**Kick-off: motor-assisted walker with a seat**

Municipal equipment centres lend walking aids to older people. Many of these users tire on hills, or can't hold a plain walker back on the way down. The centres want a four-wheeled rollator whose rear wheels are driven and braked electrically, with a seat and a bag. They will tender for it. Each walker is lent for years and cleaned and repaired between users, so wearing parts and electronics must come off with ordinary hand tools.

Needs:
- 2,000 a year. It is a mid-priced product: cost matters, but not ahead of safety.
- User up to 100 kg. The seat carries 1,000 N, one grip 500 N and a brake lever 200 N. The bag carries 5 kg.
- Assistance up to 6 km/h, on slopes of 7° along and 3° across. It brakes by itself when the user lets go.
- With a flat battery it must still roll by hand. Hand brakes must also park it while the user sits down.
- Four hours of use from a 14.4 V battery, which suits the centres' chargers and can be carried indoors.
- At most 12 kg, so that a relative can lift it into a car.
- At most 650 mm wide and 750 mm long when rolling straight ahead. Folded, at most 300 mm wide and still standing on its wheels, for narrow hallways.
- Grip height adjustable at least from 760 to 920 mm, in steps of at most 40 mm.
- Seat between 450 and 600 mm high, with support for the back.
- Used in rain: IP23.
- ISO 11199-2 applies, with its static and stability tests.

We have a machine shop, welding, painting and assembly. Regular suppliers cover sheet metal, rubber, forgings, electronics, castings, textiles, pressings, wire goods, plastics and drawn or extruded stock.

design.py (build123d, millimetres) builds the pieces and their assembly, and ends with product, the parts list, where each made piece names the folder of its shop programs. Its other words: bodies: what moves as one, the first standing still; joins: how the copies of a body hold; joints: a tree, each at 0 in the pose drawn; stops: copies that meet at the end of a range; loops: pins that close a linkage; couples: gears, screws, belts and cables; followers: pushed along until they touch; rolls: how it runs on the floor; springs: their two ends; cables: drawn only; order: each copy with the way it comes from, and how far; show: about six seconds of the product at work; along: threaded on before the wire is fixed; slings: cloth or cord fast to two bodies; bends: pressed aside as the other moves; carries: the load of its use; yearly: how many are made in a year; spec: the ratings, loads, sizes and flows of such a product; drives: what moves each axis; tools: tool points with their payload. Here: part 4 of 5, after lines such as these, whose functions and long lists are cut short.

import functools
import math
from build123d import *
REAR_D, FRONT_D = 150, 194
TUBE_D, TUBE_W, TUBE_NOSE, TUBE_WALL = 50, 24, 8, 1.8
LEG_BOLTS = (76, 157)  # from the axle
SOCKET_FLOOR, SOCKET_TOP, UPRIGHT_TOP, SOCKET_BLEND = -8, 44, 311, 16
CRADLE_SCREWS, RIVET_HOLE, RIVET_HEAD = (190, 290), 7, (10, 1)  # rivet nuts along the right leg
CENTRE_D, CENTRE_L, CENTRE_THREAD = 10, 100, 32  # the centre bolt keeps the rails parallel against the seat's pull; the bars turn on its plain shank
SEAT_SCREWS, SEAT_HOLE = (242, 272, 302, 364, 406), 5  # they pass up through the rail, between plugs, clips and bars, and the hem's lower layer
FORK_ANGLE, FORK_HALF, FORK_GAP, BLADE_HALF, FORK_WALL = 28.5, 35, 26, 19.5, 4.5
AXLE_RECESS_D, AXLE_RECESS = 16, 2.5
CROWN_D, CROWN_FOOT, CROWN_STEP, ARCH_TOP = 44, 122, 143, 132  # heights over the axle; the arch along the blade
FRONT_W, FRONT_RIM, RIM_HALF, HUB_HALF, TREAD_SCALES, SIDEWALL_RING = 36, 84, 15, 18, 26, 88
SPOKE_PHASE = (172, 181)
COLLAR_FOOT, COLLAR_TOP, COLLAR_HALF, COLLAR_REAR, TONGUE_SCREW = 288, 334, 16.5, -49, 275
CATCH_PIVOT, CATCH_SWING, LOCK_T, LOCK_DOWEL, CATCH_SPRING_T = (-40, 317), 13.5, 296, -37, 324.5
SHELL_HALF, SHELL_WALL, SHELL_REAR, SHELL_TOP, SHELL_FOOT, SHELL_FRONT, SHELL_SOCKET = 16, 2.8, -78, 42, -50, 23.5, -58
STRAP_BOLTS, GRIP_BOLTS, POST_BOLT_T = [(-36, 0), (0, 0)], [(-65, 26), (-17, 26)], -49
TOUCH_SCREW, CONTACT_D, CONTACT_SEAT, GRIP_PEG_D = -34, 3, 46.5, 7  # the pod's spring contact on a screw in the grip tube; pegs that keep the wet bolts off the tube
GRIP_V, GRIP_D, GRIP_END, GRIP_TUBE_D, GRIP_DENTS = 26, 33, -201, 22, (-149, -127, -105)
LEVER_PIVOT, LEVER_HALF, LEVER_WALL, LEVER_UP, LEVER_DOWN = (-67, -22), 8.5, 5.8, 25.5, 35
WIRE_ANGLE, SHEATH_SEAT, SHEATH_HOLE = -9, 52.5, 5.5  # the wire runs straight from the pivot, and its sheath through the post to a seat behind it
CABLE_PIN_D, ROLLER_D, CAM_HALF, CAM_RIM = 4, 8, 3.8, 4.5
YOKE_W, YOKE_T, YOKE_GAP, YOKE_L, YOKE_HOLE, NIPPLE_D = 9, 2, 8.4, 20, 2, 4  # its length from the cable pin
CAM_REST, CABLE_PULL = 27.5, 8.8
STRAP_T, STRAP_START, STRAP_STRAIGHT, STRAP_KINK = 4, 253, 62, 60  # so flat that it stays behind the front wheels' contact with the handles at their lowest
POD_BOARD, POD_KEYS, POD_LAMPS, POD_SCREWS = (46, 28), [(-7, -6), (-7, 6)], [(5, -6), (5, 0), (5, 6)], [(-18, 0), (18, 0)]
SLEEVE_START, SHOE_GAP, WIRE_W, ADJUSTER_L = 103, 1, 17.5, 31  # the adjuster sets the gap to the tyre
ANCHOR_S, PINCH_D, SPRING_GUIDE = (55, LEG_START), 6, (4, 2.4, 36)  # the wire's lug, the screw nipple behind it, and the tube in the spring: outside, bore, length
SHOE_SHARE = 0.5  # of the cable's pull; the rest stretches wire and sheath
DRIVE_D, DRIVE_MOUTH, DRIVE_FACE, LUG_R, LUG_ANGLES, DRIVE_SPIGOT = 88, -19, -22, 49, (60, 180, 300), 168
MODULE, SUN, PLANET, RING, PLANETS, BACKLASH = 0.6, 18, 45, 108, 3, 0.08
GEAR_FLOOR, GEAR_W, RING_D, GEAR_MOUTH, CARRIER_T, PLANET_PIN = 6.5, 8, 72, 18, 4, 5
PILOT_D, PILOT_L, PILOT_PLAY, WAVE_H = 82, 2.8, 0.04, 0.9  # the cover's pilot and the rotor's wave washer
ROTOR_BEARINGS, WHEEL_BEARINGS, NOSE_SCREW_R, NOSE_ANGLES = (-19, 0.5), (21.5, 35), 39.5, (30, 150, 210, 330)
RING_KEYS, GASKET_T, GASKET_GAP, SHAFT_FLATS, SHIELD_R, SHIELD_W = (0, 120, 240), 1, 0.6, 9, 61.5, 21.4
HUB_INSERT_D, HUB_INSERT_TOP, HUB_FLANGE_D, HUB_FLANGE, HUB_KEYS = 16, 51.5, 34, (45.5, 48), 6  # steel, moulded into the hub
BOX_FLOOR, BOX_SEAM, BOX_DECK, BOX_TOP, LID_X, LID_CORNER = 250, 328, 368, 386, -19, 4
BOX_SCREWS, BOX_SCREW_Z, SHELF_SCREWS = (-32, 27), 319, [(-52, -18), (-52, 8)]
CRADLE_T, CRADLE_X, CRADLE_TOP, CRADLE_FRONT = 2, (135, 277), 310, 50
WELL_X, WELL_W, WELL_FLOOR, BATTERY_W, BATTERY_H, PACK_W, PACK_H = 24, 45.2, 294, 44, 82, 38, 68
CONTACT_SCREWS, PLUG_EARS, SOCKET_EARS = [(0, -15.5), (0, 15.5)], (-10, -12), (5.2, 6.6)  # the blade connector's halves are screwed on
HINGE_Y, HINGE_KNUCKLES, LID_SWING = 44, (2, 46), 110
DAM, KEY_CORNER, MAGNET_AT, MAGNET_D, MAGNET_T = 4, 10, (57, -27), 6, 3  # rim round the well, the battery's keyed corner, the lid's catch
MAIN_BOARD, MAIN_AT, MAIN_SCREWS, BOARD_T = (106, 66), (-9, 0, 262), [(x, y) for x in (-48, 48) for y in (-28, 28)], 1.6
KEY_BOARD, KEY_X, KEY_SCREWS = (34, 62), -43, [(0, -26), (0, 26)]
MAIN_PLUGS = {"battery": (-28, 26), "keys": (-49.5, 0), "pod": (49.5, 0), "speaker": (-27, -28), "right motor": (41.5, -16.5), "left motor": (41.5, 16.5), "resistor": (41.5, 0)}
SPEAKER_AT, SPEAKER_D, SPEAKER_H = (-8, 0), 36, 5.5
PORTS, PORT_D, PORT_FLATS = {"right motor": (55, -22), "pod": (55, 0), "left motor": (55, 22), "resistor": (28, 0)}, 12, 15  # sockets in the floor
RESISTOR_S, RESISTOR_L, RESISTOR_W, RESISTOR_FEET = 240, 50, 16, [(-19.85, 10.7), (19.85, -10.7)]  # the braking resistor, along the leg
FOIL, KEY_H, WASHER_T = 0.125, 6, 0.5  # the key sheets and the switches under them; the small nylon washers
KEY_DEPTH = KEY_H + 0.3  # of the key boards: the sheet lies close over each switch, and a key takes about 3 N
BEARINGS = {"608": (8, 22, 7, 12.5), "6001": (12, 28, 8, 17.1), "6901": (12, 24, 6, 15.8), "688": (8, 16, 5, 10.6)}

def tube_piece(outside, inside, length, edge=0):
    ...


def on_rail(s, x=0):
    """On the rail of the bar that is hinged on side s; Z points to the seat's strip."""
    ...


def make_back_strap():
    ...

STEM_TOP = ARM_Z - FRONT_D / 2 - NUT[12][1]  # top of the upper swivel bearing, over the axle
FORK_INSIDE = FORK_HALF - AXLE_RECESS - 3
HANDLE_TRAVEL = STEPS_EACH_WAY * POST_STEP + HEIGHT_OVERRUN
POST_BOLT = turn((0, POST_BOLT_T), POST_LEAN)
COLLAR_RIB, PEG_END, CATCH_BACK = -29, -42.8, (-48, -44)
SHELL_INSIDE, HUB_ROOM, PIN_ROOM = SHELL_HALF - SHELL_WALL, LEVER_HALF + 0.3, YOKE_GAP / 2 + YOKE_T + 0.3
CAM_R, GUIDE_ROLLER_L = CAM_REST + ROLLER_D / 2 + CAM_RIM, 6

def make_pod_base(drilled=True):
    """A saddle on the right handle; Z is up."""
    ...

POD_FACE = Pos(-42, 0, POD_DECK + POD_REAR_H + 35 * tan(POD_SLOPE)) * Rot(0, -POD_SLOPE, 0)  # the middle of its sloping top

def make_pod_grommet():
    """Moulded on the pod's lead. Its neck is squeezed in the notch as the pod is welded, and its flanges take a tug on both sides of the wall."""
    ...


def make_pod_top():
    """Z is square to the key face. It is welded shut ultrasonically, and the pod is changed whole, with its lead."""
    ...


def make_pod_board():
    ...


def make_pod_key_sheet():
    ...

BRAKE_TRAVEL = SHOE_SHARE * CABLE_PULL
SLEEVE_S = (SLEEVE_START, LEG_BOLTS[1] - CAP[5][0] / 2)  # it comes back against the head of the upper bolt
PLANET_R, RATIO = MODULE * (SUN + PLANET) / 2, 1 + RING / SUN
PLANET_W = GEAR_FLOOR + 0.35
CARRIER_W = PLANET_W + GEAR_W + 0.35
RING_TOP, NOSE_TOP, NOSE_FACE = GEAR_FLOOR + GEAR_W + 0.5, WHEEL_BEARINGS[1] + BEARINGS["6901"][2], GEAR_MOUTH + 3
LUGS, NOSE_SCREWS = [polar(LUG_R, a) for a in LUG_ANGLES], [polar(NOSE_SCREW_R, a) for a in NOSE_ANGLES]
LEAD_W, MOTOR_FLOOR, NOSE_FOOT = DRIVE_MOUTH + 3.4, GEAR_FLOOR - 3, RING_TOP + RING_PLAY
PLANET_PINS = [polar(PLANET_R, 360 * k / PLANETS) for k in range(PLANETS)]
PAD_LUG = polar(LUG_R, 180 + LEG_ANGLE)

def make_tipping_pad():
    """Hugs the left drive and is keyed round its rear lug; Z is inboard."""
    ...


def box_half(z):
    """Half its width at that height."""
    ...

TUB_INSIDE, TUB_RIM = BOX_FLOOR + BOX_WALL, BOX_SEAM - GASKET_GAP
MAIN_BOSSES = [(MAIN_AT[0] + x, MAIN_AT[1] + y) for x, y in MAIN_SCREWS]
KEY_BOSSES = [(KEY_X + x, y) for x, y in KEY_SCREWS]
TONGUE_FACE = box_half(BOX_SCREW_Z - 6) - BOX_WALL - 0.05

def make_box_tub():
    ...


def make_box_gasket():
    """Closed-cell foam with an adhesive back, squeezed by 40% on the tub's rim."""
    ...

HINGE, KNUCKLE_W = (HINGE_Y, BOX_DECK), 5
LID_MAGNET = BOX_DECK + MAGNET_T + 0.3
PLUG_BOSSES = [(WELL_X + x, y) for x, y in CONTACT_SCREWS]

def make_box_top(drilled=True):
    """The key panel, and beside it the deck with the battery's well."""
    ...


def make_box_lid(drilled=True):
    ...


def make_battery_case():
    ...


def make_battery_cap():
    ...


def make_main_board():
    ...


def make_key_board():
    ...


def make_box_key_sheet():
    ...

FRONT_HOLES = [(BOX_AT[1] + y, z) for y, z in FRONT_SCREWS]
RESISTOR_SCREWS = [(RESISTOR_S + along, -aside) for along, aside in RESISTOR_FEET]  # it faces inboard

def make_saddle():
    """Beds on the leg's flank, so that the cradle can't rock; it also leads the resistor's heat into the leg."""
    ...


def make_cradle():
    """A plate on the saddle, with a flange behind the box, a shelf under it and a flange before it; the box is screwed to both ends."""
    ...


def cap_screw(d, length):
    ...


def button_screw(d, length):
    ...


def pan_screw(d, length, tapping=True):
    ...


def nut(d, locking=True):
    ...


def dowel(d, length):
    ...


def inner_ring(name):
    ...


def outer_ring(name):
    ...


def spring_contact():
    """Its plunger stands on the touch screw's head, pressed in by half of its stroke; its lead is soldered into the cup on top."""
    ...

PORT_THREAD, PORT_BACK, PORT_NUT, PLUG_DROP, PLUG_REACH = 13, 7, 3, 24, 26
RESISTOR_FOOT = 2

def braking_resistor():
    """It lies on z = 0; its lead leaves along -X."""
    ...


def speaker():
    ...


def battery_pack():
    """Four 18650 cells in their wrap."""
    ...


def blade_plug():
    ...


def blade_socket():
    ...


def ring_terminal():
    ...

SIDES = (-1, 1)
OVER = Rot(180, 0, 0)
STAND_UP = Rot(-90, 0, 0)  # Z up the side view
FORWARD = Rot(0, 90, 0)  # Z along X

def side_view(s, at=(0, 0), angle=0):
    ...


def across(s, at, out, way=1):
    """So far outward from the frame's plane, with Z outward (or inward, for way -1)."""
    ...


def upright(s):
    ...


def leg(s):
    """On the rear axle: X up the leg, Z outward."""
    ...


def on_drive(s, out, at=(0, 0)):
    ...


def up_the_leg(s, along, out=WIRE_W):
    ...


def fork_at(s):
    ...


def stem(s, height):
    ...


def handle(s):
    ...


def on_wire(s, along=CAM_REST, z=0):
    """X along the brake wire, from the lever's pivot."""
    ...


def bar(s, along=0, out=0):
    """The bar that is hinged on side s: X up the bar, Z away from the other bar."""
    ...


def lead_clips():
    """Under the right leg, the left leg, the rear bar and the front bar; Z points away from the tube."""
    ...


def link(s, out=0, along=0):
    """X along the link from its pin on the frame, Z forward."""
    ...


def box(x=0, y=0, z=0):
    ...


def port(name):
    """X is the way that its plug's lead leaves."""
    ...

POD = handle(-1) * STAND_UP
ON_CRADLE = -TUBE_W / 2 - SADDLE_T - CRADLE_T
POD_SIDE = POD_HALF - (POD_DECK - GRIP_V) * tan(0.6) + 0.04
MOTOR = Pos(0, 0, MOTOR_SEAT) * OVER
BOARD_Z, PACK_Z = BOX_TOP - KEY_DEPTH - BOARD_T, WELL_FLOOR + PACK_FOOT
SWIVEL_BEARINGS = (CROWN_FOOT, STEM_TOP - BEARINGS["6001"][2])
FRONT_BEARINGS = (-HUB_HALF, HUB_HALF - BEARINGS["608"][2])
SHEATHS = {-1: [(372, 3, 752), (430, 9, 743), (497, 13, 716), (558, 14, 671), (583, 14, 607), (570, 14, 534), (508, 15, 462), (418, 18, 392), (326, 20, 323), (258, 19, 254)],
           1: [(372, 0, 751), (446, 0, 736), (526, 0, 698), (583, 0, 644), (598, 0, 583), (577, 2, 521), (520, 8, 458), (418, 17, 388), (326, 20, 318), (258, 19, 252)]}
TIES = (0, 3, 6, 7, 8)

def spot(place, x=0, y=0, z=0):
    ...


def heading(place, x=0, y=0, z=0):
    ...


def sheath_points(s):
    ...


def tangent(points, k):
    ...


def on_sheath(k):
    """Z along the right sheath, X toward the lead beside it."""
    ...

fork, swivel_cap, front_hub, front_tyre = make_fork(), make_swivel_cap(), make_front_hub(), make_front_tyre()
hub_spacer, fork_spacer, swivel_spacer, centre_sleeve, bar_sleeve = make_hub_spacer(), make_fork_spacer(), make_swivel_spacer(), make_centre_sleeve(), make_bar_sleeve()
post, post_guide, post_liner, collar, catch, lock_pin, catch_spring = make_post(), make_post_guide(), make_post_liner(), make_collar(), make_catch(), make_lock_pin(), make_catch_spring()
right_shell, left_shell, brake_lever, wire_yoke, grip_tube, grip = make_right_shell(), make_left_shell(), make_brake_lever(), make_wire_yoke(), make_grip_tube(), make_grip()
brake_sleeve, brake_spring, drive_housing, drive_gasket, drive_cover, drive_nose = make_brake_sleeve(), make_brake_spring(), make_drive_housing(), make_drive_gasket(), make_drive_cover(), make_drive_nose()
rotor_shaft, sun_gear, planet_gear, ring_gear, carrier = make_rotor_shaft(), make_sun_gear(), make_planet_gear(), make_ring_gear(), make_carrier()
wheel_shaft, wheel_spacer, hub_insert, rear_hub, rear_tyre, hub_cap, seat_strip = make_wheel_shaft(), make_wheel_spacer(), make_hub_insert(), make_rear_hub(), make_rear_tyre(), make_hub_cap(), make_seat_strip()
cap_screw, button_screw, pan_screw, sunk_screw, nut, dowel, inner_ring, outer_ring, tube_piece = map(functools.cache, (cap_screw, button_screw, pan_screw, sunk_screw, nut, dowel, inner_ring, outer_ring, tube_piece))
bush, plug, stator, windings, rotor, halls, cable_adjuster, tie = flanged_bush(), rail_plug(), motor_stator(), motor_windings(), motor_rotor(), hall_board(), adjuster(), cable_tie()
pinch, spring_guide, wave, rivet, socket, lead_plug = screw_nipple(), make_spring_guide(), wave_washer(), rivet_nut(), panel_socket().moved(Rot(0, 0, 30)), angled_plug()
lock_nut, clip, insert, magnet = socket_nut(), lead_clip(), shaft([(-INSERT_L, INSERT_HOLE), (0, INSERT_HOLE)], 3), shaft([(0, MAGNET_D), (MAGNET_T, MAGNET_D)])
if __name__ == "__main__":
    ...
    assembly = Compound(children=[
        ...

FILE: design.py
        *[stem(s, h) * inner_ring("6001") for s in SIDES for h in SWIVEL_BEARINGS],  # Swivel inner ring
        *[stem(s, h) * outer_ring("6001") for s in SIDES for h in SWIVEL_BEARINGS],  # Swivel outer ring
        *[stem(s, CROWN_FOOT + BEARINGS["6001"][2]) * swivel_spacer for s in SIDES],  # Swivel spacer
        *[stem(s, CROWN_FOOT) * OVER * cap_screw(12, 60) for s in SIDES],  # Stem
        *[stem(s, STEM_TOP) * nut(12, False) for s in SIDES],  # Stem nut
        *[fork_at(s) * Rot(0, 0, phase) * front_hub for s, phase in zip(SIDES, SPOKE_PHASE)],  # Front hub
        *[fork_at(s) * Rot(0, 0, phase) * front_tyre for s, phase in zip(SIDES, SPOKE_PHASE)],  # Front tyre
        *[fork_at(s) * Pos(0, 0, z) * inner_ring("608") for s in SIDES for z in FRONT_BEARINGS],  # Front inner ring
        *[fork_at(s) * Pos(0, 0, z) * outer_ring("608") for s in SIDES for z in FRONT_BEARINGS],  # Front outer ring
        *[fork_at(s) * Pos(0, 0, -FRONT_BEARINGS[1]) * hub_spacer for s in SIDES],  # Hub spacer
        *[fork_at(s) * Pos(0, 0, z) * fork_spacer for s in SIDES for z in (-FORK_INSIDE, HUB_HALF)],  # Fork spacer
        *[fork_at(s) * across(s, (0, 0), FORK_HALF - AXLE_RECESS) * button_screw(8, 75) for s in SIDES],  # Front axle
        *[fork_at(s) * across(s, (0, 0), AXLE_RECESS - FORK_HALF, -1) * nut(8) for s in SIDES],  # Axle nut

        *[upright(s) * post for s in SIDES],  # Post
        *[upright(s) * Rot(0, angle, 0) * post_guide for s in SIDES for angle in (0, 180)],  # Post guide
        *[upright(s) * Rot(0, angle, 0) * post_liner for s in SIDES for angle in (0, 180)],  # Post liner
        *[upright(s) * STAND_UP * collar for s in SIDES],  # Collar
        *[upright(s) * Pos(COLLAR_RIB, TONGUE_SCREW) * FORWARD * OVER * pan_screw(3.5, 9.5) for s in SIDES],  # Collar screw
        *[upright(s) * catch for s in SIDES],  # Catch
        *[upright(s) * across(s, CATCH_PIVOT, COLLAR_HALF) * pan_screw(4, 40, False) for s in SIDES],  # Catch screw
        *[upright(s) * across(s, CATCH_PIVOT, -COLLAR_HALF, -1) * nut(4) for s in SIDES],  # Catch nut
        *[upright(s) * Pos(CATCH_BACK[1] - 1, CATCH_SPRING_T) * FORWARD * catch_spring for s in SIDES],  # Catch spring
        *[upright(s) * Pos(0, LOCK_T) * FORWARD * lock_pin for s in SIDES],  # Lock pin
        *[upright(s) * Pos(LOCK_DOWEL, LOCK_T, -12) * dowel(3, 24) for s in SIDES],  # Lock dowel
        *[handle(s) * right_shell for s in SIDES],  # Right shell
        *[handle(s) * left_shell for s in SIDES],  # Left shell
        *[handle(s) * brake_lever for s in SIDES],  # Brake lever
        *[handle(s) * Pos(*LEVER_PIVOT, -12) * dowel(5, 24) for s in SIDES],  # Lever pin
        *[on_wire(s, z=-12) * dowel(CABLE_PIN_D, 24) for s in SIDES],  # Cable pin
        *[on_wire(s, z=-ROLLER_D / 2) * tube_piece(ROLLER_D, CABLE_PIN_D + 0.04, ROLLER_D, 0.2) for s in SIDES],  # Cam roller
        *[on_wire(s, z=z) * tube_piece(ROLLER_D, CABLE_PIN_D + 0.04, GUIDE_ROLLER_L, 0.2) for s in SIDES for z in (0.1 - PIN_ROOM - GUIDE_ROLLER_L, PIN_ROOM - 0.1)],  # Track roller
        *[on_wire(s) * wire_yoke for s in SIDES],  # Wire yoke
        *[on_wire(s, CAM_REST + YOKE_L - YOKE_T - NIPPLE_D) * FORWARD * tube_piece(NIPPLE_D, 1.5, NIPPLE_D, 0.3) for s in SIDES],  # Wire nipple
        *[handle(s) * Pos(0, GRIP_V) * grip_tube for s in SIDES],  # Grip tube
        POD * Pos(TOUCH_SCREW, 0, GRIP_V + GRIP_TUBE_D / 2) * pan_screw(2.9, 6.5),  # Touch screw-1
        *[handle(s) * Pos(0, GRIP_V) * grip for s in SIDES],  # Grip
        *[handle(-1) * across(-1, at, POD_SIDE) * pan_screw(4, 45, False) for at in GRIP_BOLTS],  # Pod bolt
        *[handle(1) * across(1, at, SHELL_HALF) * pan_screw(4, 40, False) for at in GRIP_BOLTS],  # Grip bolt
        *[handle(s) * across(s, at, -half, -1) * nut(4) for s, half in zip(SIDES, (POD_SIDE, SHELL_HALF)) for at in GRIP_BOLTS],  # Grip nut
        *[handle(s) * across(s, POST_BOLT, -SHELL_HALF, -1) * pan_screw(4, 40, False) for s in SIDES],  # Post bolt
        handle(-1) * Pos(*POST_BOLT, SHELL_HALF) * Rot(0, 0, 15) * ring_terminal(),  # Earth terminal-1
        *[handle(s) * across(s, POST_BOLT, SHELL_HALF + 0.8 * (s < 0)) * nut(4) for s in SIDES],  # Post nut
        Pos(0, 0, 0) * make_back_strap(),  # Back strap-1
        *[handle(s) * across(s, at, -SHELL_HALF, -1) * button_screw(5, 50) for s in SIDES for at in STRAP_BOLTS],  # Strap bolt
        *[handle(s) * across(s, at, SHELL_HALF + STRAP_T) * tube_piece(10, 5.3, 1) for s in SIDES for at in STRAP_BOLTS],  # Strap washer
        *[handle(s) * across(s, at, SHELL_HALF + STRAP_T + 1) * nut(5) for s in SIDES for at in STRAP_BOLTS],  # Strap nut
        POD * make_pod_base(),  # Pod base-1
        POD * Pos(TOUCH_SCREW, 0, 0) * spring_contact(),  # Touch contact-1
        POD * make_pod_grommet(),  # Pod grommet-1
        POD * POD_FACE * make_pod_top(),  # Pod top-1
        POD * POD_FACE * Pos(0, 0, -KEY_DEPTH - BOARD_T) * make_pod_board(),  # Pod board-1
        *[POD * POD_FACE * Pos(*at, -KEY_DEPTH - BOARD_T) * OVER * tube_piece(6, 2.7, WASHER_T) for at in POD_SCREWS],  # Pod board washer
        *[POD * POD_FACE * Pos(*at, -KEY_DEPTH - BOARD_T - WASHER_T) * OVER * pan_screw(2.2, 6.5) for at in POD_SCREWS],  # Pod board screw
        POD * POD_FACE * Pos(0, 0, -FOIL) * make_pod_key_sheet(),  # Pod key sheet-1
        *[on_sheath(k) * tie for k in TIES],  # Cable tie
        *[place * clip for place in lead_clips()],  # Lead clip

        *[up_the_leg(s, 0, 0) * brake_sleeve for s in SIDES],  # Brake sleeve
        *[up_the_leg(s, ANCHOR_S[1]) * brake_spring for s in SIDES],  # Brake spring
        *[up_the_leg(s, ANCHOR_S[0] + 0.3) * spring_guide for s in SIDES],  # Spring guide
        *[on_drive(s, WIRE_W, (ANCHOR_S[0] - PINCH_D / 2, 0)) * Rot(90 * s, 0, 0) * pinch for s in SIDES],  # Screw nipple
        *[up_the_leg(s, SLEEVE_S[1]) * cable_adjuster for s in SIDES],  # Adjuster
        *[up_the_leg(s, SLEEVE_S[1]) * nut(5, False) for s in SIDES],  # Adjuster nut
        *[leg(s) * drive_housing for s in SIDES],  # Drive housing
        *[on_drive(s, 0, (d, -s * TUBE_D / 2)) * Rot(90 * s, 0, 0) * cap_screw(5, 60) for s in SIDES for d in LEG_BOLTS],  # Leg bolt
        *[on_drive(s, 0, (d, s * TUBE_D / 2)) * Rot(-90 * s, 0, 0) * Rot(0, 0, 30) * nut(5) for s in SIDES for d in LEG_BOLTS],  # Leg nut
        *[leg(s) * MOTOR * stator for s in SIDES],  # Motor stator
        *[leg(s) * MOTOR * windings for s in SIDES],  # Motor windings
        *[leg(s) * MOTOR * halls for s in SIDES],  # Hall board
        *[leg(s) * MOTOR * rotor for s in SIDES],  # Motor rotor
        *[leg(s) * rotor_shaft for s in SIDES],  # Rotor shaft
        *[on_drive(s, w) * inner_ring("688") for s in SIDES for w in ROTOR_BEARINGS],  # Rotor inner ring
        *[on_drive(s, w) * outer_ring("688") for s in SIDES for w in ROTOR_BEARINGS],  # Rotor outer ring
        *[on_drive(s, ROTOR_BEARINGS[0] - WAVE_H) * wave for s in SIDES],  # Wave washer
        *[up_the_leg(s, DRIVE_D / 2 - 4, LEAD_W) * tube_piece(6.8, 5, 8) for s in SIDES],  # Lead bush
        *[on_drive(s, DRIVE_MOUTH - (GASKET_T + GASKET_GAP) / 2) * drive_gasket for s in SIDES],  # Drive gasket
        *[leg(s) * drive_cover for s in SIDES],  # Drive cover
        *[on_drive(s, DRIVE_FACE + 0.4, at) * OVER * pan_screw(3.5, 13) for s in SIDES for at in LUGS],  # Drive screw
        *[on_drive(s, PLANET_W) * sun_gear for s in SIDES],  # Sun gear
        *[leg(s) * Rot(0, 0, 360 * k / PLANETS) * Pos(PLANET_R, 0, PLANET_W) * planet_gear for s in SIDES for k in range(PLANETS)],  # Planet gear
        *[on_drive(s, CARRIER_W + CARRIER_T - 12, at) * dowel(PLANET_PIN, 12) for s in SIDES for at in PLANET_PINS],  # Planet pin
        *[leg(s) * ring_gear for s in SIDES],  # Ring gear
        *[on_drive(s, CARRIER_W) * carrier for s in SIDES],  # Carrier
        *[leg(s) * wheel_shaft for s in SIDES],  # Wheel shaft
        *[on_drive(s, w) * inner_ring("6901") for s in SIDES for w in WHEEL_BEARINGS],  # Wheel inner ring
        *[on_drive(s, w) * outer_ring("6901") for s in SIDES for w in WHEEL_BEARINGS],  # Wheel outer ring
        *[on_drive(s, WHEEL_BEARINGS[0] + BEARINGS["6901"][2]) * wheel_spacer for s in SIDES],  # Wheel spacer
        *[leg(s) * drive_nose for s in SIDES],  # Drive nose
        *[on_drive(s, NOSE_FACE, at) * cap_screw(3, 10) for s in SIDES for at in NOSE_SCREWS],  # Nose screw
        *[leg(s) * hub_insert for s in SIDES],  # Hub insert
        *[leg(s) * rear_hub for s in SIDES],  # Rear hub
        *[leg(s) * rear_tyre for s in SIDES],  # Rear tyre
        *[on_drive(s, HUB_INSERT_TOP) * tube_piece(18, 6.4, 1.6) for s in SIDES],  # Wheel washer
        *[on_drive(s, HUB_INSERT_TOP + 1.6) * button_screw(6, 12) for s in SIDES],  # Wheel screw
        *[leg(s) * hub_cap for s in SIDES],  # Hub cap
        side_view(1, (0, REAR_D / 2)) * make_tipping_pad(),  # Tipping pad-1
        side_view(1, (0, REAR_D / 2)) * across(1, PAD_LUG, 3) * pan_screw(3.5, 9.5),  # Pad screw-1

        *[on_drive(-1, -TUBE_W / 2, (d, 0)) * OVER * rivet for d in CRADLE_SCREWS],  # Rivet nut
        leg(-1) * make_saddle(),  # Saddle-1
        Pos(0, 0, 0) * make_cradle(),  # Cradle-1
        *[on_drive(-1, ON_CRADLE, (d, 0)) * OVER * button_screw(5, 20) for d in CRADLE_SCREWS],  # Cradle screw
        on_drive(-1, ON_CRADLE, (RESISTOR_S, 0)) * OVER * braking_resistor(),  # Braking resistor-1
        *[on_drive(-1, ON_CRADLE - RESISTOR_FOOT, at) * OVER * cap_screw(3, 8) for at in RESISTOR_SCREWS],  # Resistor screw
        box() * make_box_tub(),  # Box tub-1
        *[box(*at, BOX_FLOOR - CRADLE_T) * OVER * pan_screw(3.5, 9.5) for at in SHELF_SCREWS],  # Shelf screw
        *[Pos(CRADLE_X[1], *at) * FORWARD * pan_screw(3.5, 9.5) for at in FRONT_HOLES],  # Flange screw
        box(*SPEAKER_AT, TUB_INSIDE + 1) * OVER * speaker(),  # Speaker-1
        *[port(f"{side} motor") * socket for side in ("right", "left")],  # Motor socket
        port("pod") * socket,  # Pod socket-1
        port("resistor") * socket,  # Resistor socket-1
        *[box(*at, BOX_FLOOR - PORT_NUT) * lock_nut for at in PORTS.values()],  # Socket nut
        *[port(f"{side} motor") * lead_plug for side in ("right", "left")],  # Motor plug
        port("pod") * lead_plug,  # Pod plug-1
        port("resistor") * lead_plug,  # Resistor plug-1
        box(*MAIN_AT) * make_main_board(),  # Main board-1

        *[box(*at, MAIN_AT[2] + BOARD_T) * pan_screw(2.9, 9.5) for at in MAIN_BOSSES],  # Main board screw
        box(z=(TUB_RIM + BOX_SEAM - GASKET_T) / 2) * make_box_gasket(),  # Box gasket-1
        box() * make_box_top(),  # Box top-1
        *[box(x, s * box_half(BOX_SCREW_Z + 2), BOX_SCREW_Z) * Rot(-90 * s, 0, 0) * tube_piece(7, 3.2, WASHER_T) for s in SIDES for x in BOX_SCREWS],  # Box washer
        *[box(x, s * (box_half(BOX_SCREW_Z + 2) + WASHER_T), BOX_SCREW_Z) * Rot(-90 * s, 0, 0) * pan_screw(3, 6, False) for s in SIDES for x in BOX_SCREWS],  # Box screw
        *[box(x, s * TONGUE_FACE, BOX_SCREW_Z) * Rot(-90 * s, 0, 0) * insert for s in SIDES for x in BOX_SCREWS],  # Box insert
        box(KEY_X, 0, BOARD_Z) * make_key_board(),  # Key board-1
        *[box(*at, BOARD_Z) * OVER * tube_piece(6, 2.7, WASHER_T) for at in KEY_BOSSES],  # Key board washer
        *[box(*at, BOARD_Z - WASHER_T) * OVER * pan_screw(2.2, 6.5) for at in KEY_BOSSES],  # Key board screw
        box(KEY_X, 0, BOX_TOP - FOIL) * make_box_key_sheet(),  # Box key sheet-1
        box(WELL_X, 0, WELL_FLOOR) * blade_plug(),  # Battery plug-1
        *[box(*at, WELL_FLOOR + PLUG_EARS[1]) * OVER * pan_screw(2.9, 9.5) for at in PLUG_BOSSES],  # Battery plug screw
        box() * make_box_lid(),  # Box lid-1
        *[box(*MAGNET_AT, z) * magnet for z in (BOX_DECK, LID_MAGNET)],  # Lid magnet
        box(sum(HINGE_KNUCKLES) / 2 - 25, *HINGE) * FORWARD * dowel(3, 50),  # Lid pin-1
        box(WELL_X, 0, WELL_FLOOR) * make_battery_case(),  # Battery case-1
        box(WELL_X, 0, WELL_FLOOR) * blade_socket(),  # Battery socket-1
        *[box(*at, WELL_FLOOR + SOCKET_EARS[1]) * pan_screw(2.2, 6.5) for at in PLUG_BOSSES],  # Battery socket screw
        box(WELL_X, 0, PACK_Z) * battery_pack(),  # Battery pack-1
        box(WELL_X, 0, WELL_FLOOR + BATTERY_H - 2) * make_battery_cap(),  # Battery cap-1
    ])


# ================================================================ the product
SIDE = {-1: "right", 1: "left"}
X, Y, Z = Vector(1, 0, 0), Vector(0, 1, 0), Vector(0, 0, 1)
UP_POST, UP_LEG = heading(upright(-1), y=1), heading(leg(-1), x=1)
BEHIND, OVER_LEG = heading(upright(-1), x=-1), heading(leg(-1), y=1)
RED, GLOSS, BLACK, DARK, GREY = "#b81f18 paint", "#0c0c0e paint", "#1c1c20 plastic", "#2b2a31 plastic", "#38383d plastic"


def xyz(vector):
    return [round(v, 4) + 0 for v in vector]


def one(name, s):
    return f"{name}-{1 + (s > 0)}"


def each(name, s, count):
    return [f"{name}-{k + 1 + count * (s > 0)}" for k in range(count)]


def all_of(name, count):
    return each(name, -1, count)


def of_side(s, *names):
    """Copies by name, or by (name, copies a side)."""
    return [copy for name in names for copy in (each(name[0], s, name[1]) if isinstance(name, tuple) else [one(name, s)])]


def made(material, finish, *names, **more):
    return {name: {"folder": name.lower().replace(" ", "_"), "material": material, "finish": finish, **more} for name in names}


def bought(what, finish, *names, **more):
    return {name: {"bought": what, **({"finish": finish} if finish else {}), **more} for name in names}


def thread(d, pitch, start, end, male=True):
    return [{"male": male, "d": d, "pitch": pitch, "from": [0, 0, start], "to": [0, 0, end]}]


def connector(use, poles):
    return {**bought(f"keyed panel socket M12 x 1, {poles}, IP67, with seal and leads", "nickel", f"{use} socket", material="brass and PA66", grams=9, threads=thread(PORT_D, 1, 0, -PORT_THREAD)),
            **bought(f"keyed angled plug M12 x 1, {poles}, IP67, moulded on its lead", "black plastic", f"{use} plug", material="TPU and brass", grams=11, threads=thread(PORT_D, 1, -6.5, -PORT_THREAD, male=False))}


BLACKENED, MOTOR_NAME = "blackened steel", "frameless brushless motor 50 x 8, 0.25 N m, 4.1 A, 1500 rpm at 12 V, with Hall board and side lead"
PIECES = {
    **made("aluminium A380", GLOSS, "Front arm", "Right seat bracket", "Left seat bracket"),
    **made("aluminium A380", "#1a1a1c paint", "Drive housing", "Drive nose"),
    **made("aluminium 6061-T6", RED, "Upright", "Right leg", "Left leg"),
    **made("structural steel S355", GLOSS, "Cross bar", "Seat rail"),
    **made("mild steel S235", GLOSS, "Centre sleeve", "Bar sleeve", "Pivot barrel", "Pivot bracket"),
    **made("aluminium 6061-T6", "#e4e5e8 aluminium", "Post"),
    **made("aluminium 6061-T6", "aluminium", "Grip tube", "Hub spacer", "Fork spacer", "Swivel spacer", "Wheel spacer"),
    **made("aluminium 6061-T6", "#16161c aluminium", "Saddle"),
    **made("mild steel S235", "#16161c paint", "Cradle"),
    **made("stainless steel 304", "stainless steel", "Wire yoke", "Spring guide"),
    **made("sintered steel", BLACKENED, "Hub insert"),
    **made("steel DC01", GLOSS, "Guide link", "Link arm"),
    **made("steel C45", "steel", "Rotor shaft", "Sun gear", "Carrier"),
    **made("stainless steel 303", "stainless steel", "Link sleeve"),
    **made("steel C45", "zinc steel", "Lock pin", "Seat strip"),
    **made("steel C45", BLACKENED, "Wheel shaft"),
    **made("spring steel", BLACKENED, "Catch spring", "Brake spring"),
    **made("PA6-GF30", GREY, "Fork", "Swivel cap"),
    **made("PA6-GF30", DARK, "Right shell", "Left shell", "Brake lever"),
    **made("PA6-GF30", BLACK, "Upper cover", "Collar", "Catch", "Brake sleeve", "Drive cover", "Rear hub", "Tipping pad"),
    **made("PA6", "white plastic", "Ring gear"),
    **made("acetal (POM)", "white plastic", "Planet gear", "Post guide", "Post liner"),
    **made("acetal (POM)", BLACK, "Seat clip", flexible=True),
    **made("PP", BLACK, "Front hub"),
    **made("foam", "#2a2a2d rubber", "Front tyre"),
    **made("TPE", "#1e1e20 rubber", "Rear tyre", "Grip", "Pod grommet"),
    **made("foam", "black rubber", "Drive gasket", "Box gasket"),
    **made("ABS", BLACK, "Lower cover"),
    **made("ABS", DARK, "Pod base"),
    **made("ABS", "#d0201c plastic", "Hub cap", "Pod top"),
    **made("PC-ABS V0", "#14141a plastic", "Box tub", "Box top", "Box lid", "Battery case", "Battery cap"),
    **made("PET", "#55555c plastic", "Pod key sheet", "Box key sheet", flexible=True),
    **made("FR4", "green", "Main board", "Key board", "Pod board"),
    **made("fabric", "#101012 fabric", "Seat", "Pull strap", "Bag body", "Bag back", "Bag front"),
    **made("fabric", "#55555b fabric", "Mesh pocket", "Pocket band"),
    **made("fabric", "#e0c33a fabric", "Seat label"),
    **made("leather", "#303038 leather", "Back strap"),
    **bought("ISO7380 M5x16", BLACKENED, "Leg screw", "Bracket screw", "Link joint bolt"),
    **bought("ISO7380 M5x20", BLACKENED, "Cradle screw"),
    **bought("ISO7380 M4x25", BLACKENED, "Seat screw"),
    **bought("ISO7380 M5x40", None, "Bracket bolt"),
    **bought("ISO7380 M5x50", BLACKENED, "Strap bolt"),
    **bought("ISO7380 M6x12", None, "Link screw", "Wheel screw"),
    **bought("ISO7380 M6x45", BLACKENED, "Link bolt"),
    **bought("button head bolt ISO7380 M10 x 100, class 10.9, plain shank with 32 of thread, zinc flake", "zinc steel", "Centre bolt", material="hardened steel", grams=65,
             threads=thread(CENTRE_D, 1.5, CENTRE_THREAD - CENTRE_L, -CENTRE_L)),
    **bought("ISO7380 M8x75", "zinc steel", "Front axle"),
    **bought("ISO7380 M8x90", "zinc steel", "Pivot bolt"),
    **bought("ISO4762 M3x8", None, "Resistor screw"),
    **bought("ISO4762 M3x10", None, "Nose screw"),
    **bought("ISO4762 M5x60", BLACKENED, "Leg bolt"),
    **bought("ISO4762 M12x60", None, "Stem"),
    **bought("ISO7045 M4x40", BLACKENED, "Catch screw", "Grip bolt", "Post bolt"),
    **bought("ISO7045 M4x45", BLACKENED, "Pod bolt"),
    **bought("ISO10642 M3x10", None, "Clip screw"),
    **bought("TAPPING 2.2x6.5", None, "Pod board screw", "Key board screw", "Battery socket screw"),
    **bought("TAPPING 2.9x6.5", None, "Touch screw"),
    **bought("TAPPING 2.9x9.5", BLACKENED, "Main board screw", "Battery plug screw"),
    **bought("ISO7045 M3x6", BLACKENED, "Box screw"),
    **bought("INSERT M3x3", None, "Box insert"),
    **bought("TAPPING 2.9x13", BLACKENED, "Cover screw"),
    **bought("TAPPING 3.5x9.5", BLACKENED, "Collar screw", "Pad screw", "Shelf screw", "Flange screw"),
    **bought("TAPPING 3.5x13", BLACKENED, "Drive screw"),
    **bought("TAPPING 4.2x38", BLACKENED, "Clamp screw"),
    **bought("ISO10511 M4", BLACKENED, "Catch nut", "Grip nut", "Post nut"),
    **bought("ISO7040 M5", BLACKENED, "Bracket nut", "Strap nut", "Leg nut", "Link joint nut"),
    **bought("ISO7040 M6", None, "Link nut"),
    **bought("ISO7040 M8", None, "Pivot nut", "Axle nut"),
    **bought("ISO7040 M10", None, "Centre nut"),
    **bought("ISO4032 M5", None, "Adjuster nut"),
    **bought("ISO4032 M12", None, "Stem nut"),
    **bought("blind rivet nut M5, flat head, sheet 0.5-3, steel", "zinc steel", "Rivet nut", material="zinc steel", grams=1.96, threads=thread(5, 0.8, -6.5, -12, male=False)),
    **bought("ISO7089 M5", "zinc steel", "Strap washer", "Link joint washer"),
    **bought("NYLON M2.5", None, "Pod board washer", "Key board washer"),
    **bought("NYLON M3", "black plastic", "Box washer"),
    **bought("ISO2338 3x24", None, "Lock dowel"),
    **bought("grooved pin ISO8740 3 x 50, stainless", "stainless steel", "Lid pin", material="stainless steel", grams=2.8),
    **bought("ISO2338 5x12", None, "Planet pin"),
    **bought("hardened dowel pin ISO8734 4 x 24", "steel", "Cable pin", material="hardened steel", grams=2.3),
    **bought("hardened dowel pin ISO8734 5 x 24", "steel", "Lever pin", material="hardened steel", grams=3.7),
    **bought("sintered bronze bush 4 x 8 x 8", "bronze", "Cam roller", material="sintered bronze SINT-A50, oil-soaked", grams=1.99),
    **bought("sintered bronze bush 4 x 8 x 6", "bronze", "Track roller", material="sintered bronze SINT-A50, oil-soaked", grams=1.5),
    **bought("end nipple 4 x 4 of a ready-made brake wire 1.5", "brass", "Wire nipple", material="brass", grams=0.35),
    **bought("screw nipple 6 x 11 for a brake wire to 1.8, with its pinch screw", "nickel", "Screw nipple", material="steel", grams=3),
    **bought("wave spring washer for bearing 625, 15.6 x 12.8 x 0.2, 20 N", "steel", "Wave washer", material="spring steel", grams=0.098, flexible=True),
    **bought("BEARING 608", None, "Front inner ring", "Front outer ring"),
    **bought("BEARING 688", None, "Rotor inner ring", "Rotor outer ring"),
    **bought("BEARING 6001", None, "Swivel inner ring", "Swivel outer ring"),
    **bought("BEARING 6901", None, "Wheel inner ring", "Wheel outer ring"),
    **bought("large or penny washer ISO7093 M6, 18 x 1.6, zinc steel", "zinc steel", "Wheel washer", material="mild steel", grams=2.8),
    **bought("nylon spacer 10.5 x 20 x 4", "white plastic", "Centre spacer", "Centre washer", material="nylon", grams=1),
    **bought("flanged plain bush 8 x 10 x 10, flange 15, plastic", "dark grey plastic", "Pivot bush", material="filled pa6 with solid lubricant", grams=0.55),
    **bought("ribbed tube end plug for tube dia. 22 x 1.5", BLACK, "Rail plug", material="polyethylene", grams=2),
    **bought(MOTOR_NAME, "steel", "Motor stator", material="laminated silicon steel", grams=39.6),
    **bought(MOTOR_NAME, "copper", "Motor windings", material="copper, potted", grams=43),
    **bought(MOTOR_NAME, "nickel", "Motor rotor", material="steel ring with neodymium magnets", grams=32.5),
    **bought(MOTOR_NAME, "green", "Hall board", material="glass-epoxy board", grams=1.9),
    **bought("brake cable adjuster M5", "nickel", "Adjuster", material="brass", grams=5, threads=thread(5, 0.8, ADJUSTER_L - 13, -10)),
    **bought("rubber cable bush 7 x 5 x 8", "black rubber", "Lead bush", material="rubber", grams=0.2),
    **connector("Motor", "3 poles of 12 A and 5 of 2 A"),
    **connector("Pod", "8 poles of 2 A"),
    **connector("Resistor", "2 poles of 4 A"),
    **bought("lock nut M12 x 1 for a panel socket", "nickel", "Socket nut", material="brass", grams=2, threads=thread(PORT_D, 1, 0, PORT_NUT, male=False)),
    **bought("aluminium-housed resistor 6.8 ohm, 50 W, IP65, with lead", "#16161c aluminium", "Braking resistor", material="aluminium and ceramic", grams=32),
    **bought("push-in cable clip for 5 mm cable and a 4.8 hole", "black plastic", "Lead clip", material="pa66", grams=0.2, flexible=True),
    **bought("MAGNET 6x3", None, "Lid magnet"),
    **bought("cable tie 3.6 x 140, nylon, 180 N", "black plastic", "Cable tie", material="pa66", grams=0.3, flexible=True),
    **bought("sealed spring-loaded contact pin, barrel 3, stroke 2, 1 N, gold-plated, with solder cup", "gold", "Touch contact", material="brass", grams=0.4),
    **bought("ring terminal M4", "tin", "Earth terminal", material="copper", grams=0.6),
    **bought("splash-proof speaker 36 mm, 8 ohm, 0.5 W", "zinc steel", "Speaker", material="zinc steel", grams=9),
    **bought("lithium-ion pack 4S 18650, 14.4 V 3 Ah 20 A, with protection, thermistor and leads of 2 mm2", "blue plastic", "Battery pack", material="lithium-ion cells", grams=195),
    **bought("keyed battery blade plug with screw ears, 4 poles at 4 mm, 20 A", "black plastic", "Battery plug", material="PBT and brass", grams=5),
    **bought("keyed battery blade socket with screw ears, 4 poles at 4 mm, 20 A", "black plastic", "Battery socket", material="PBT and bronze", grams=4),
}


def leg_of(s):
    return f"{SIDE[s].title()} leg-1"


def bracket_of(s):
    return f"{SIDE[s].title()} seat bracket-1"


def bar_of(s):
    return ("front bar", "rear bar")[s > 0]


LEAD_CLIPS, CLIP_HOSTS = all_of("Lead clip", 7), [*2 * [leg_of(-1)], *2 * [leg_of(1)], *2 * ["Cross bar-2"], "Cross bar-1"]
BAG = ["Bag body-1", "Bag back-1", "Bag front-1", "Mesh pocket-1", "Pocket band-1"]
POD_COPIES = ["Pod base-1", "Pod top-1", "Pod board-1", *all_of("Pod board washer", 2), *all_of("Pod board screw", 2), "Pod key sheet-1", *all_of("Pod bolt", 2), "Pod grommet-1", "Touch contact-1", "Touch screw-1", "Earth terminal-1", "Back strap-1", "Cable tie-1"]
SOCKETS, PLUGS = [[f"Motor {part}-1", f"Motor {part}-2", f"Pod {part}-1", f"Resistor {part}-1"] for part in ("socket", "plug")]
BOX_COPIES = [*all_of("Rivet nut", 2), "Saddle-1", "Cradle-1", *all_of("Cradle screw", 2), "Braking resistor-1", *all_of("Resistor screw", 2), *SOCKETS, *PLUGS, *all_of("Socket nut", len(PORTS)), *all_of("Battery plug screw", 2),
              "Box tub-1", *all_of("Shelf screw", 2), *all_of("Flange screw", 2), "Speaker-1", "Main board-1", *all_of("Main board screw", 4), "Box top-1",
              *all_of("Box screw", 4), *all_of("Box washer", 4), *all_of("Box insert", 4), "Box gasket-1", "Key board-1", *all_of("Key board washer", 2), *all_of("Key board screw", 2), "Box key sheet-1", "Battery plug-1", "Lid pin-1", "Lid magnet-1", *all_of("Cable tie", len(TIES))[1:]]


def bodies(s):
    side = SIDE[s]
    return {
        f"{side} frame": [leg_of(s), bracket_of(s), *(BOX_COPIES if s < 0 else ["Tipping pad-1", "Pad screw-1"]), each("Link sleeve", s, 2)[0], *each("Lead clip", s, 2), *of_side(
            s, "Front arm", "Upright", ("Leg screw", 2), "Lower cover", ("Cover screw", 2), "Pivot bracket", ("Bracket bolt", 2), ("Bracket nut", 2), "Bracket screw", "Upper cover", ("Clamp screw", 4), ("Seat clip", 2), ("Clip screw", 2),
            "Pivot bolt", "Pivot nut", "Link screw", ("Swivel inner ring", 2), "Swivel spacer", "Stem", "Stem nut", ("Post liner", 2), "Collar", "Collar screw", "Catch screw", "Catch nut", "Catch spring", "Brake spring", "Spring guide", "Screw nipple",
            "Drive housing", ("Leg bolt", 2), ("Leg nut", 2), "Motor stator", "Motor windings", "Hall board", ("Rotor outer ring", 2), "Wave washer", "Lead bush", "Drive gasket", "Drive cover", ("Drive screw", 3), "Ring gear",
            ("Wheel outer ring", 2), "Drive nose", ("Nose screw", 4))],
        bar_of(s): [*of_side(s, "Cross bar", "Centre sleeve", "Bar sleeve", "Pivot barrel", ("Pivot bush", 2), "Seat rail", ("Rail plug", 2), "Seat strip", ("Seat screw", len(SEAT_SCREWS))), each("Link sleeve", -s, 2)[1], *of_side(-s, "Link bolt", "Link nut"),
                    *(["Centre bolt-1", "Centre spacer-1", "Centre washer-1", "Centre nut-1", "Seat-1", "Pull strap-1", "Seat label-1", *BAG, LEAD_CLIPS[6]] if s < 0 else LEAD_CLIPS[4:6])],
        f"{side} link": of_side(s, "Guide link", "Link arm", ("Link joint washer", 2), ("Link joint bolt", 2), ("Link joint nut", 2)),
        f"{side} caster": of_side(s, "Fork", "Swivel cap", ("Swivel outer ring", 2), ("Front inner ring", 2), "Hub spacer", ("Fork spacer", 2), "Front axle", "Axle nut"),
        f"{side} front wheel": of_side(s, "Front hub", "Front tyre", ("Front outer ring", 2)),
        f"{side} handle": [*(POD_COPIES if s < 0 else all_of("Grip bolt", 2)), *of_side(
            s, "Post", ("Post guide", 2), "Right shell", "Left shell", "Lever pin", "Grip tube", "Grip", ("Grip nut", 2), "Post bolt", "Post nut", ("Strap bolt", 2), ("Strap washer", 2), ("Strap nut", 2))],
        f"{side} catch": [one("Catch", s)],
        f"{side} lock pin": of_side(s, "Lock pin", "Lock dowel"),
        f"{side} lever": [one("Brake lever", s)],
        f"{side} cable pin": of_side(s, "Cable pin", "Cam roller", ("Track roller", 2), "Wire yoke", "Wire nipple"),  # rollers and yoke turn freely on the pin; the taut wire keeps the yoke in line
        f"{side} brake": of_side(s, "Brake sleeve", "Adjuster", "Adjuster nut"),
        f"{side} rear wheel": of_side(s, "Wheel shaft", "Carrier", ("Planet pin", 3), ("Wheel inner ring", 2), "Wheel spacer", "Hub insert", "Rear hub", "Rear tyre", "Wheel washer", "Wheel screw", "Hub cap"),
        f"{side} rotor": of_side(s, "Rotor shaft", "Motor rotor", ("Rotor inner ring", 2), "Sun gear"),
        **{f"{side} planet {k + 1}": [copy] for k, copy in enumerate(each("Planet gear", s, PLANETS))},
    }


def joins(s):
    # The lead bush is potted in its notch. Stem and wheel screw have thread-locking compound; so have the bracket, link, clip, seat and nose screws, which have no join here
    pairs = [("Upright", "Front arm", "glue"), *[("Cross bar", name, "weld") for name in ("Centre sleeve", "Bar sleeve", "Pivot barrel", "Seat rail")], ("Swivel cap", "Fork", "glue"), ("Front tyre", "Front hub", "overmould"),
             ("Lock dowel", "Lock pin", "press"), ("Grip", "Grip tube", "press"), ("Motor stator", "Drive housing", "glue"), ("Motor rotor", "Rotor shaft", "glue"),
             ("Motor windings", "Motor stator", "glue"), ("Hall board", "Motor windings", "glue"),
             ("Sun gear", "Rotor shaft", "press"), ("Carrier", "Wheel shaft", "press"), ("Rear hub", "Hub insert", "overmould"), ("Rear tyre", "Rear hub", "overmould"), ("Hub cap", "Rear hub", "snap"), ("Lead bush", "Drive housing", "glue"),
             ("Wheel screw", "Wheel shaft", "glue"), ("Stem", "Front arm", "glue"), ("Spring guide", "Drive housing", "glue")]
    pressed = [("Pivot bush", 2, "Pivot barrel"), ("Rail plug", 2, "Seat rail"), ("Swivel outer ring", 2, "Fork"), ("Front outer ring", 2, "Front hub"), ("Planet pin", 3, "Carrier"),
               ("Rotor inner ring", 2, "Rotor shaft"), ("Wheel outer ring", 2, "Drive nose")]
    return [[leg_of(s), one("Front arm", s), "glue"], *[[one(a, s), one(b, s), how] for a, b, how in pairs], *[[copy, one(host, s), "press"] for name, count, host in pressed for copy in each(name, s, count)]]


def joint(name, kind, on, at, axis, span=None, moves=None, **more):
    return {"name": name, "type": kind, "on": on, "moves": moves or name, "at": xyz(at), "axis": xyz(axis), **({"range": [round(v, 2) for v in span]} if span else {}), **more}


def joints(s):
    side, frame, axle = SIDE[s], f"{SIDE[s]} frame", spot(leg(s))
    return [
        joint(f"{side} link", "hinge", frame, spot(link(s)), X),
        joint(f"{side} caster", "hinge", frame, spot(stem(s, STEM_TOP)), Z),
        joint(f"{side} front wheel", "hinge", f"{side} caster", spot(fork_at(s)), Y),
        joint(f"{side} catch", "hinge", frame, spot(upright(s), *CATCH_PIVOT), Y, (0, CATCH_SWING)),
        joint(f"{side} lock pin", "slide", frame, spot(upright(s), COLLAR_RIB, LOCK_T), BEHIND, (0, 5.5)),
        joint(f"{side} handle", "slide", frame, spot(upright(s), 0, UPRIGHT_TOP), UP_POST, (-HANDLE_TRAVEL, HANDLE_TRAVEL), after={f"{side} lock pin": 4.9}, holds_by=of_side(s, "Lock pin", "Post")),
        joint(f"{side} lever", "hinge", f"{side} handle", spot(handle(s), *LEVER_PIVOT), Y, (-LEVER_DOWN, LEVER_UP), holds_by=of_side(s, "Cam roller", "Brake lever")),
        joint(f"{side} cable pin", "slide", f"{side} handle", spot(on_wire(s)), heading(on_wire(s), x=-1), (0, CABLE_PULL)),
        joint(f"{side} brake", "slide", frame, spot(leg(s), SLEEVE_START), -UP_LEG, (0, BRAKE_TRAVEL)),
        joint(f"{side} rear wheel", "hinge", frame, axle, Y),
        joint(f"{side} rotor", "hinge", frame, axle, Y),
        *[joint(f"{side} planet {k + 1}", "hinge", f"{side} rear wheel", spot(on_drive(s, PLANET_W, at)), Y) for k, at in enumerate(PLANET_PINS)],
    ]


def couples(s):
    side, planets = SIDE[s], each("Planet gear", s, PLANETS)
    return [{"follows": f"{side} rotor", "drive": f"{side} rear wheel", "ratio": RATIO, "between": [one("Sun gear", s), planets[0]], "planet": True},
            *[{"follows": f"{side} planet {k + 1}", "drive": f"{side} rear wheel", "ratio": -RING / PLANET, "between": [copy, one("Ring gear", s)], "planet": True} for k, copy in enumerate(planets)],
            # The wire's lower end is fixed and the sheath pushes the sleeve; its free loop takes up the way
            {"follows": f"{side} brake", "drive": f"{side} cable pin", "ratio": SHOE_SHARE, "cable": True}]


def stops(s):
    side = SIDE[s]
    return [{"joint": f"{side} handle", "at": round(HANDLE_TRAVEL, 2), "between": [each(name, s, 2)[0] for name in ("Post guide", "Post liner")]},
            {"joint": f"{side} handle", "at": round(-HANDLE_TRAVEL, 2), "between": [one("Post", s), each("Bracket bolt", s, 2)[1]]},
            {"joint": f"{side} catch", "at": CATCH_SWING, "between": of_side(s, "Catch", "Collar")},
            *[{"joint": f"{side} lever", "at": at, "between": of_side(s, "Brake lever", stop)} for at, stop in ((-LEVER_DOWN, "Right shell"), (LEVER_UP, "Grip"))]]


def springs(s):
    side = SIDE[s]
    return [{"copy": one("Catch spring", s), "from": [f"{side} frame", xyz(spot(upright(s), COLLAR_RIB, CATCH_SPRING_T))], "to": [f"{side} catch", xyz(spot(upright(s), CATCH_BACK[1] - 1, CATCH_SPRING_T))]},
            {"copy": one("Brake spring", s), "from": [f"{side} frame", xyz(spot(up_the_leg(s, ANCHOR_S[1])))], "to": [f"{side} brake", xyz(spot(up_the_leg(s, SLEEVE_START)))]}]


# ---------------------------------------------------------------- order of assembly
def put(copies, way=None, travel=30, **more):
    return {"put": [copies] if isinstance(copies, str) else copies, **({"from": xyz(way.normalized()), "travel": travel} if way else {}), **more}


def group(name, steps, way=None, travel=30):
    return [{"group": name, "steps": steps}, put(f"@{name}", way, travel)]


def bearing(name, s, k):
    return [each(f"{name} {ring} ring", s, 2)[k] for ring in ("inner", "outer")]


def side_steps(s):
    out, it, both = Y * s, lambda name: one(name, s), lambda name, count=2: each(name, s, count)
    post_group = [put(it("Post")), *[put(guide, way) for guide, way in zip(both("Post guide"), (BEHIND, -BEHIND))]]
    catch_group = [put(it("Catch")), put(it("Lock pin"), -BEHIND), put(it("Lock dowel"), out)]
    wheel_group = [put(it("Front hub")), put(it("Front tyre"), in_place="poured"), put(bearing("Front", s, 0), Y), put(it("Hub spacer"), -Y, 40), put(bearing("Front", s, 1), -Y)]
    caster_group = [put(it("Fork")), put(bearing("Swivel", s, 0), -Z, 140), put(it("Swivel spacer"), Z), put(bearing("Swivel", s, 1), Z), put(it("Swivel cap"), Z), put(it("Stem"), -Z, 170), put(it("Stem nut"), Z, 40)]
    # The sun is pressed on while the shaft's tail stands on an anvil; it then passes the housing's hole with the rotor
    rotor_group = [put(it("Rotor shaft")), put(it("Motor rotor"), -out), put(bearing("Rotor", s, 1), out), put(it("Sun gear"), out), put(bearing("Rotor", s, 0), -out)]
    carrier_group = [put(it("Wheel shaft")), put(it("Carrier"), -out), put(both("Planet pin", 3), -out)]
    nose_group = [put(it("Drive nose")), put(bearing("Wheel", s, 0), -out)]
    cover_group = [put(it("Drive cover")), put(it("Drive gasket"), out), put(it("Wave washer"), out)]
    drive_group = [put(it("Drive housing")), put(of_side(s, "Motor stator", "Motor windings", "Hall board"), -out), *group(f"{SIDE[s]} rotor set", rotor_group, -out, 45), put(it("Lead bush"), -out),
                   *group(f"{SIDE[s]} cover", cover_group, -out), put(both("Drive screw", 3), -out), put(it("Ring gear"), out), put(both("Planet gear", 3), out), *group(f"{SIDE[s]} carrier", carrier_group, out),
                   *([put("Tipping pad-1", out, 50), put("Pad screw-1", out)] if s > 0 else []), put(it("Spring guide"), UP_LEG), *group(f"{SIDE[s]} nose", nose_group, out, 45), put(both("Nose screw", 4), out),
                   put(it("Wheel spacer"), out), put(bearing("Wheel", s, 1), out)]
    # The wire's bare end goes in at the yoke, down the sheath and through the drive's lug; the screw nipple then pinches it to length
    along_wire = heading(on_wire(s), x=1)
    lever_group = [put(it("Brake lever")), put(it("Cam roller"), -Y), *group(f"{SIDE[s]} yoke", [put(it("Wire yoke")), put(it("Wire nipple"), -along_wire)], along_wire), put(it("Cable pin"), -Y),
                   *[put(roller, way) for roller, way in zip(both("Track roller"), (Y, -Y))]]
    # The touch screw goes into the tube before the shells close round it; the finished pod's spring contact comes down on its head
    grip_tube = group("touch tube", [put("Grip tube-1"), put("Touch screw-1", heading(POD, z=1))], -Y) if s < 0 else [put(it("Grip tube"), -Y)]
    brake_group = [put(it("Adjuster")), put(it("Adjuster nut"), -UP_LEG), put(it("Brake sleeve"), -UP_LEG)]
    return [
        put(it("Front arm")), put(it("Upright"), UP_POST, 60), put(leg_of(s), -UP_LEG, 70), put(both("Leg screw"), -out), put(it("Pivot bracket"), -out), put(both("Bracket bolt"), out, 45), put(both("Bracket nut"), -out), put(it("Bracket screw"), -out),
        put(it("Lower cover"), out), put(both("Cover screw"), -out), put(bracket_of(s), -out), put(it("Upper cover"), out, 45), put(both("Clamp screw", 4), -out, 45), put(both("Seat clip"), Z), put(both("Clip screw"), Z),
        *group(f"{SIDE[s]} post", post_group, UP_POST, 200), put(both("Post liner"), UP_POST, 280), put(it("Collar"), UP_POST, 260), put(it("Collar screw"), BEHIND), put(it("Catch spring"), BEHIND), *group(f"{SIDE[s]} catch set", catch_group, BEHIND, 45),
        put(it("Catch screw"), out, 45), put(it("Catch nut"), -out),
        *group(f"{SIDE[s]} caster set", caster_group, -Z), *group(f"{SIDE[s]} wheel set", wheel_group, Vector(-1, 0, -1), 160), put(both("Fork spacer"), -X, 120), put(it("Front axle"), out, 85), put(it("Axle nut"), -out),
        *group(f"{SIDE[s]} brake set", brake_group, -UP_LEG, 130), put(it("Brake spring"), -UP_LEG, 60), *group(f"{SIDE[s]} drive", drive_group, -UP_LEG, 115),
        put(both("Leg bolt"), OVER_LEG, 65), put(both("Leg nut"), -OVER_LEG),
        put(it("Screw nipple"), OVER_LEG), *group(f"{SIDE[s]} rear wheel set", [put(it("Hub insert")), put(it("Rear hub"), out), put(it("Rear tyre"), out)], out, 40), put(it("Wheel washer"), out), put(it("Wheel screw"), out), put(it("Hub cap"), out),
        put(it("Left shell"), Y), put(it("Lever pin"), -Y), *group(f"{SIDE[s]} lever set", lever_group, -Y), *grip_tube, put(it("Right shell"), -Y), put(it("Post bolt"), -out, 45),
        *([put("Earth terminal-1", out), *group("pod", POD_STEPS, heading(POD, z=1)), put(all_of("Pod bolt", 2), out, 50)] if s < 0 else [put(all_of("Grip bolt", 2), out, 45)]),
        put(both("Grip nut"), -out), put(it("Post nut"), out), put(it("Grip"), heading(POD, x=-1), 125),
    ]


def bar_steps(s):
    along = heading(bar(s), x=1)
    return [put(one("Cross bar", s)), put(of_side(s, "Centre sleeve", "Bar sleeve"), X * s), put(one("Pivot barrel", s), -along), put(one("Seat rail", s), along),
            *[put([each("Pivot bush", s, 2)[k], each("Rail plug", s, 2)[1 - k]], way) for k, way in enumerate((X, -X))]]


def link_steps(s):
    on_frame, on_bar = each("Link sleeve", s, 2)
    plates = [put(one("Guide link", s)), put(one("Link arm", s), -X), put(each("Link joint washer", s, 2), X), put(each("Link joint bolt", s, 2), X), put(each("Link joint nut", s, 2), -X)]
    return [*group(f"{SIDE[s]} link set", plates, Vector(0, -s, -1), 20), put(on_frame, X, 6), put(on_bar, X * -s, 6), put(one("Link screw", s), X, 15), put(one("Link bolt", s), X * s, 50), put(one("Link nut", s), X * -s, 12)]


KEY_FACE = heading(POD * POD_FACE, z=1)
POD_STEPS = [put("Pod top-1"), put("Pod key sheet-1", KEY_FACE), put("Pod board-1", -KEY_FACE), *[put(all_of(name, 2), -KEY_FACE) for name in ("Pod board washer", "Pod board screw")], put("Pod grommet-1", -KEY_FACE),
             *group("pod floor", [put("Pod base-1"), put("Touch contact-1", heading(POD, z=1))], heading(POD, z=-1))]
TOP_STEPS = [put("Box top-1"), *[put(each("Box insert", s, 2), Y * s) for s in SIDES], put("Battery plug-1", -Z), put(all_of("Battery plug screw", 2), -Z), put("Key board-1", -Z, 90), *[put(all_of(name, 2), -Z, 90) for name in ("Key board washer", "Key board screw")], put("Box key sheet-1", Z), put("Lid magnet-1", Z)]
LID_STEPS = [*group("lid set", [put("Box lid-1"), put("Lid magnet-2", -Z)], Z), put("Lid pin-1", X, 60)]
BATTERY_STEPS = [put("Battery case-1"), put("Battery socket-1", Z, 80), put(all_of("Battery socket screw", 2), Z, 80), put("Battery pack-1", Z, 80), put("Battery cap-1", Z)]
BOX_STEPS = [put("Box tub-1"), put(SOCKETS, Z, 90), put(all_of("Socket nut", len(PORTS)), -Z), put("Speaker-1", Z, 80), put("Main board-1", Z, 80), put(all_of("Main board screw", 4), Z, 80), put("Box gasket-1", Z),
             *group("box top", [*TOP_STEPS, *group("battery set", BATTERY_STEPS, Z, 80), *LID_STEPS], Z, 40), *[put(each(name, s, 2), Y * s) for name in ("Box washer", "Box screw") for s in SIDES]]
BAG_STEPS = [put("Bag body-1"), put("Bag back-1", -X), put("Bag front-1", X), put("Mesh pocket-1", X), put("Pocket band-1", X)]
BRACE_STEPS = [*bar_steps(-1), put("Centre bolt-1", X, 105), put("Centre spacer-1", -X, 75), *group("rear bar set", bar_steps(1), -X, 70), put("Centre washer-1", -X, 40), put("Centre nut-1", -X, 40)]
ORDER = [
    *side_steps(-1), put(all_of("Rivet nut", 2), Y), put("Saddle-1", Y), put("Cradle-1", Y), put(all_of("Cradle screw", 2), Y), put("Braking resistor-1", Y), put(all_of("Resistor screw", 2), Y),
    *group("box", BOX_STEPS, Z, 80), put(all_of("Shelf screw", 2), -Z), put(all_of("Flange screw", 2), X),
    *group("brace", BRACE_STEPS, Vector(0, 0.4, 0.9), 40), *group("left side", side_steps(1), Vector(0, 0.4, -0.9), 40),
    put(all_of("Pivot bolt", 2), X, 95), put(all_of("Pivot nut", 2), -X), *link_steps(-1), *link_steps(1),
    *group("seat set", [put("Seat-1"), put("Pull strap-1", Z), put("Seat label-1", Z), put(all_of("Seat strip", 2), X, 190)], Z), *[put(each("Seat screw", s, len(SEAT_SCREWS)), heading(on_rail(s), z=-1)) for s in SIDES], *group("bag", BAG_STEPS, X, 150),
    put("Back strap-1", X, 120), *[step for s in SIDES for step in (put(each("Strap bolt", s, 2), Y * -s, 55), put(each("Strap washer", s, 2), Y * s), put(each("Strap nut", s, 2), Y * s))],
    put(PLUGS, -Z, 10), put(LEAD_CLIPS[:4], -OVER_LEG, 10), *[put(LEAD_CLIPS[k], heading(lead_clips()[k], z=1), 10) for k in (4, 5, 6)], put(all_of("Cable tie", len(TIES)), in_place="tied"),
]


# ---------------------------------------------------------------- cables
def cable(d, *stations, finish="black rubber"):
    """Stations are (body, point) or (body, point, direction)."""
    points = [Vector(station[1]) for station in stations]
    ways = [points[1] - points[0], *[tangent(points, k) for k in range(1, len(points) - 1)], points[-1] - points[-2]]
    return {"d": d, "finish": finish, "through": [[station[0], xyz(point), xyz((station[2] if len(station) > 2 else way).normalized())] for station, point, way in zip(stations, points, ways)]}


def loop_bodies(s):
    # The loops hang free; their upper points go with the handle and the rest with the frame
    return [f"{SIDE[s]} {'handle' if z > 700 else 'frame'}" for _, _, z in SHEATHS[s]]


def brake_cables(s):
    """The sheath, with its end caps, and the wire in it."""
    side, (start, *loop, end), way = SIDE[s], sheath_points(s), heading(on_wire(s), x=1)
    sheath = [(f"{side} handle", spot(on_wire(s, SHEATH_SEAT)), way), (f"{side} handle", start, way), *zip(loop_bodies(s), loop), (f"{side} brake", end, -UP_LEG)]
    return [cable(5, *sheath),
            cable(1.5, (f"{side} cable pin", spot(on_wire(s, CAM_REST + YOKE_L - YOKE_T - NIPPLE_D))), *sheath, finish="steel"),
            cable(1.5, (f"{side} brake", end), (f"{side} frame", spot(up_the_leg(s, ANCHOR_S[0] - PINCH_D / 2))), finish="steel")]


def on_plug(name, along=0):
    return ("right frame", spot(box(*MAIN_AT), *MAIN_PLUGS[name], BOARD_T + 6) + X * along, -Z)


def to_port(name):
    """A lead's end in its plug under the box."""
    return ("right frame", spot(port(name), PLUG_REACH, 0, -PLUG_DROP), heading(port(name), x=-1))


def from_port(name):
    """A socket's own leads, up to their plug on the main board."""
    rise, end = spot(box(*PORTS[name], MAIN_AT[2] + BOARD_T + 6)), on_plug(name)
    return [("right frame", spot(port(name), z=PORT_BACK), Z), ("right frame", rise, Z), ("right frame", (rise + end[1]) / 2 + Z * 16), end]
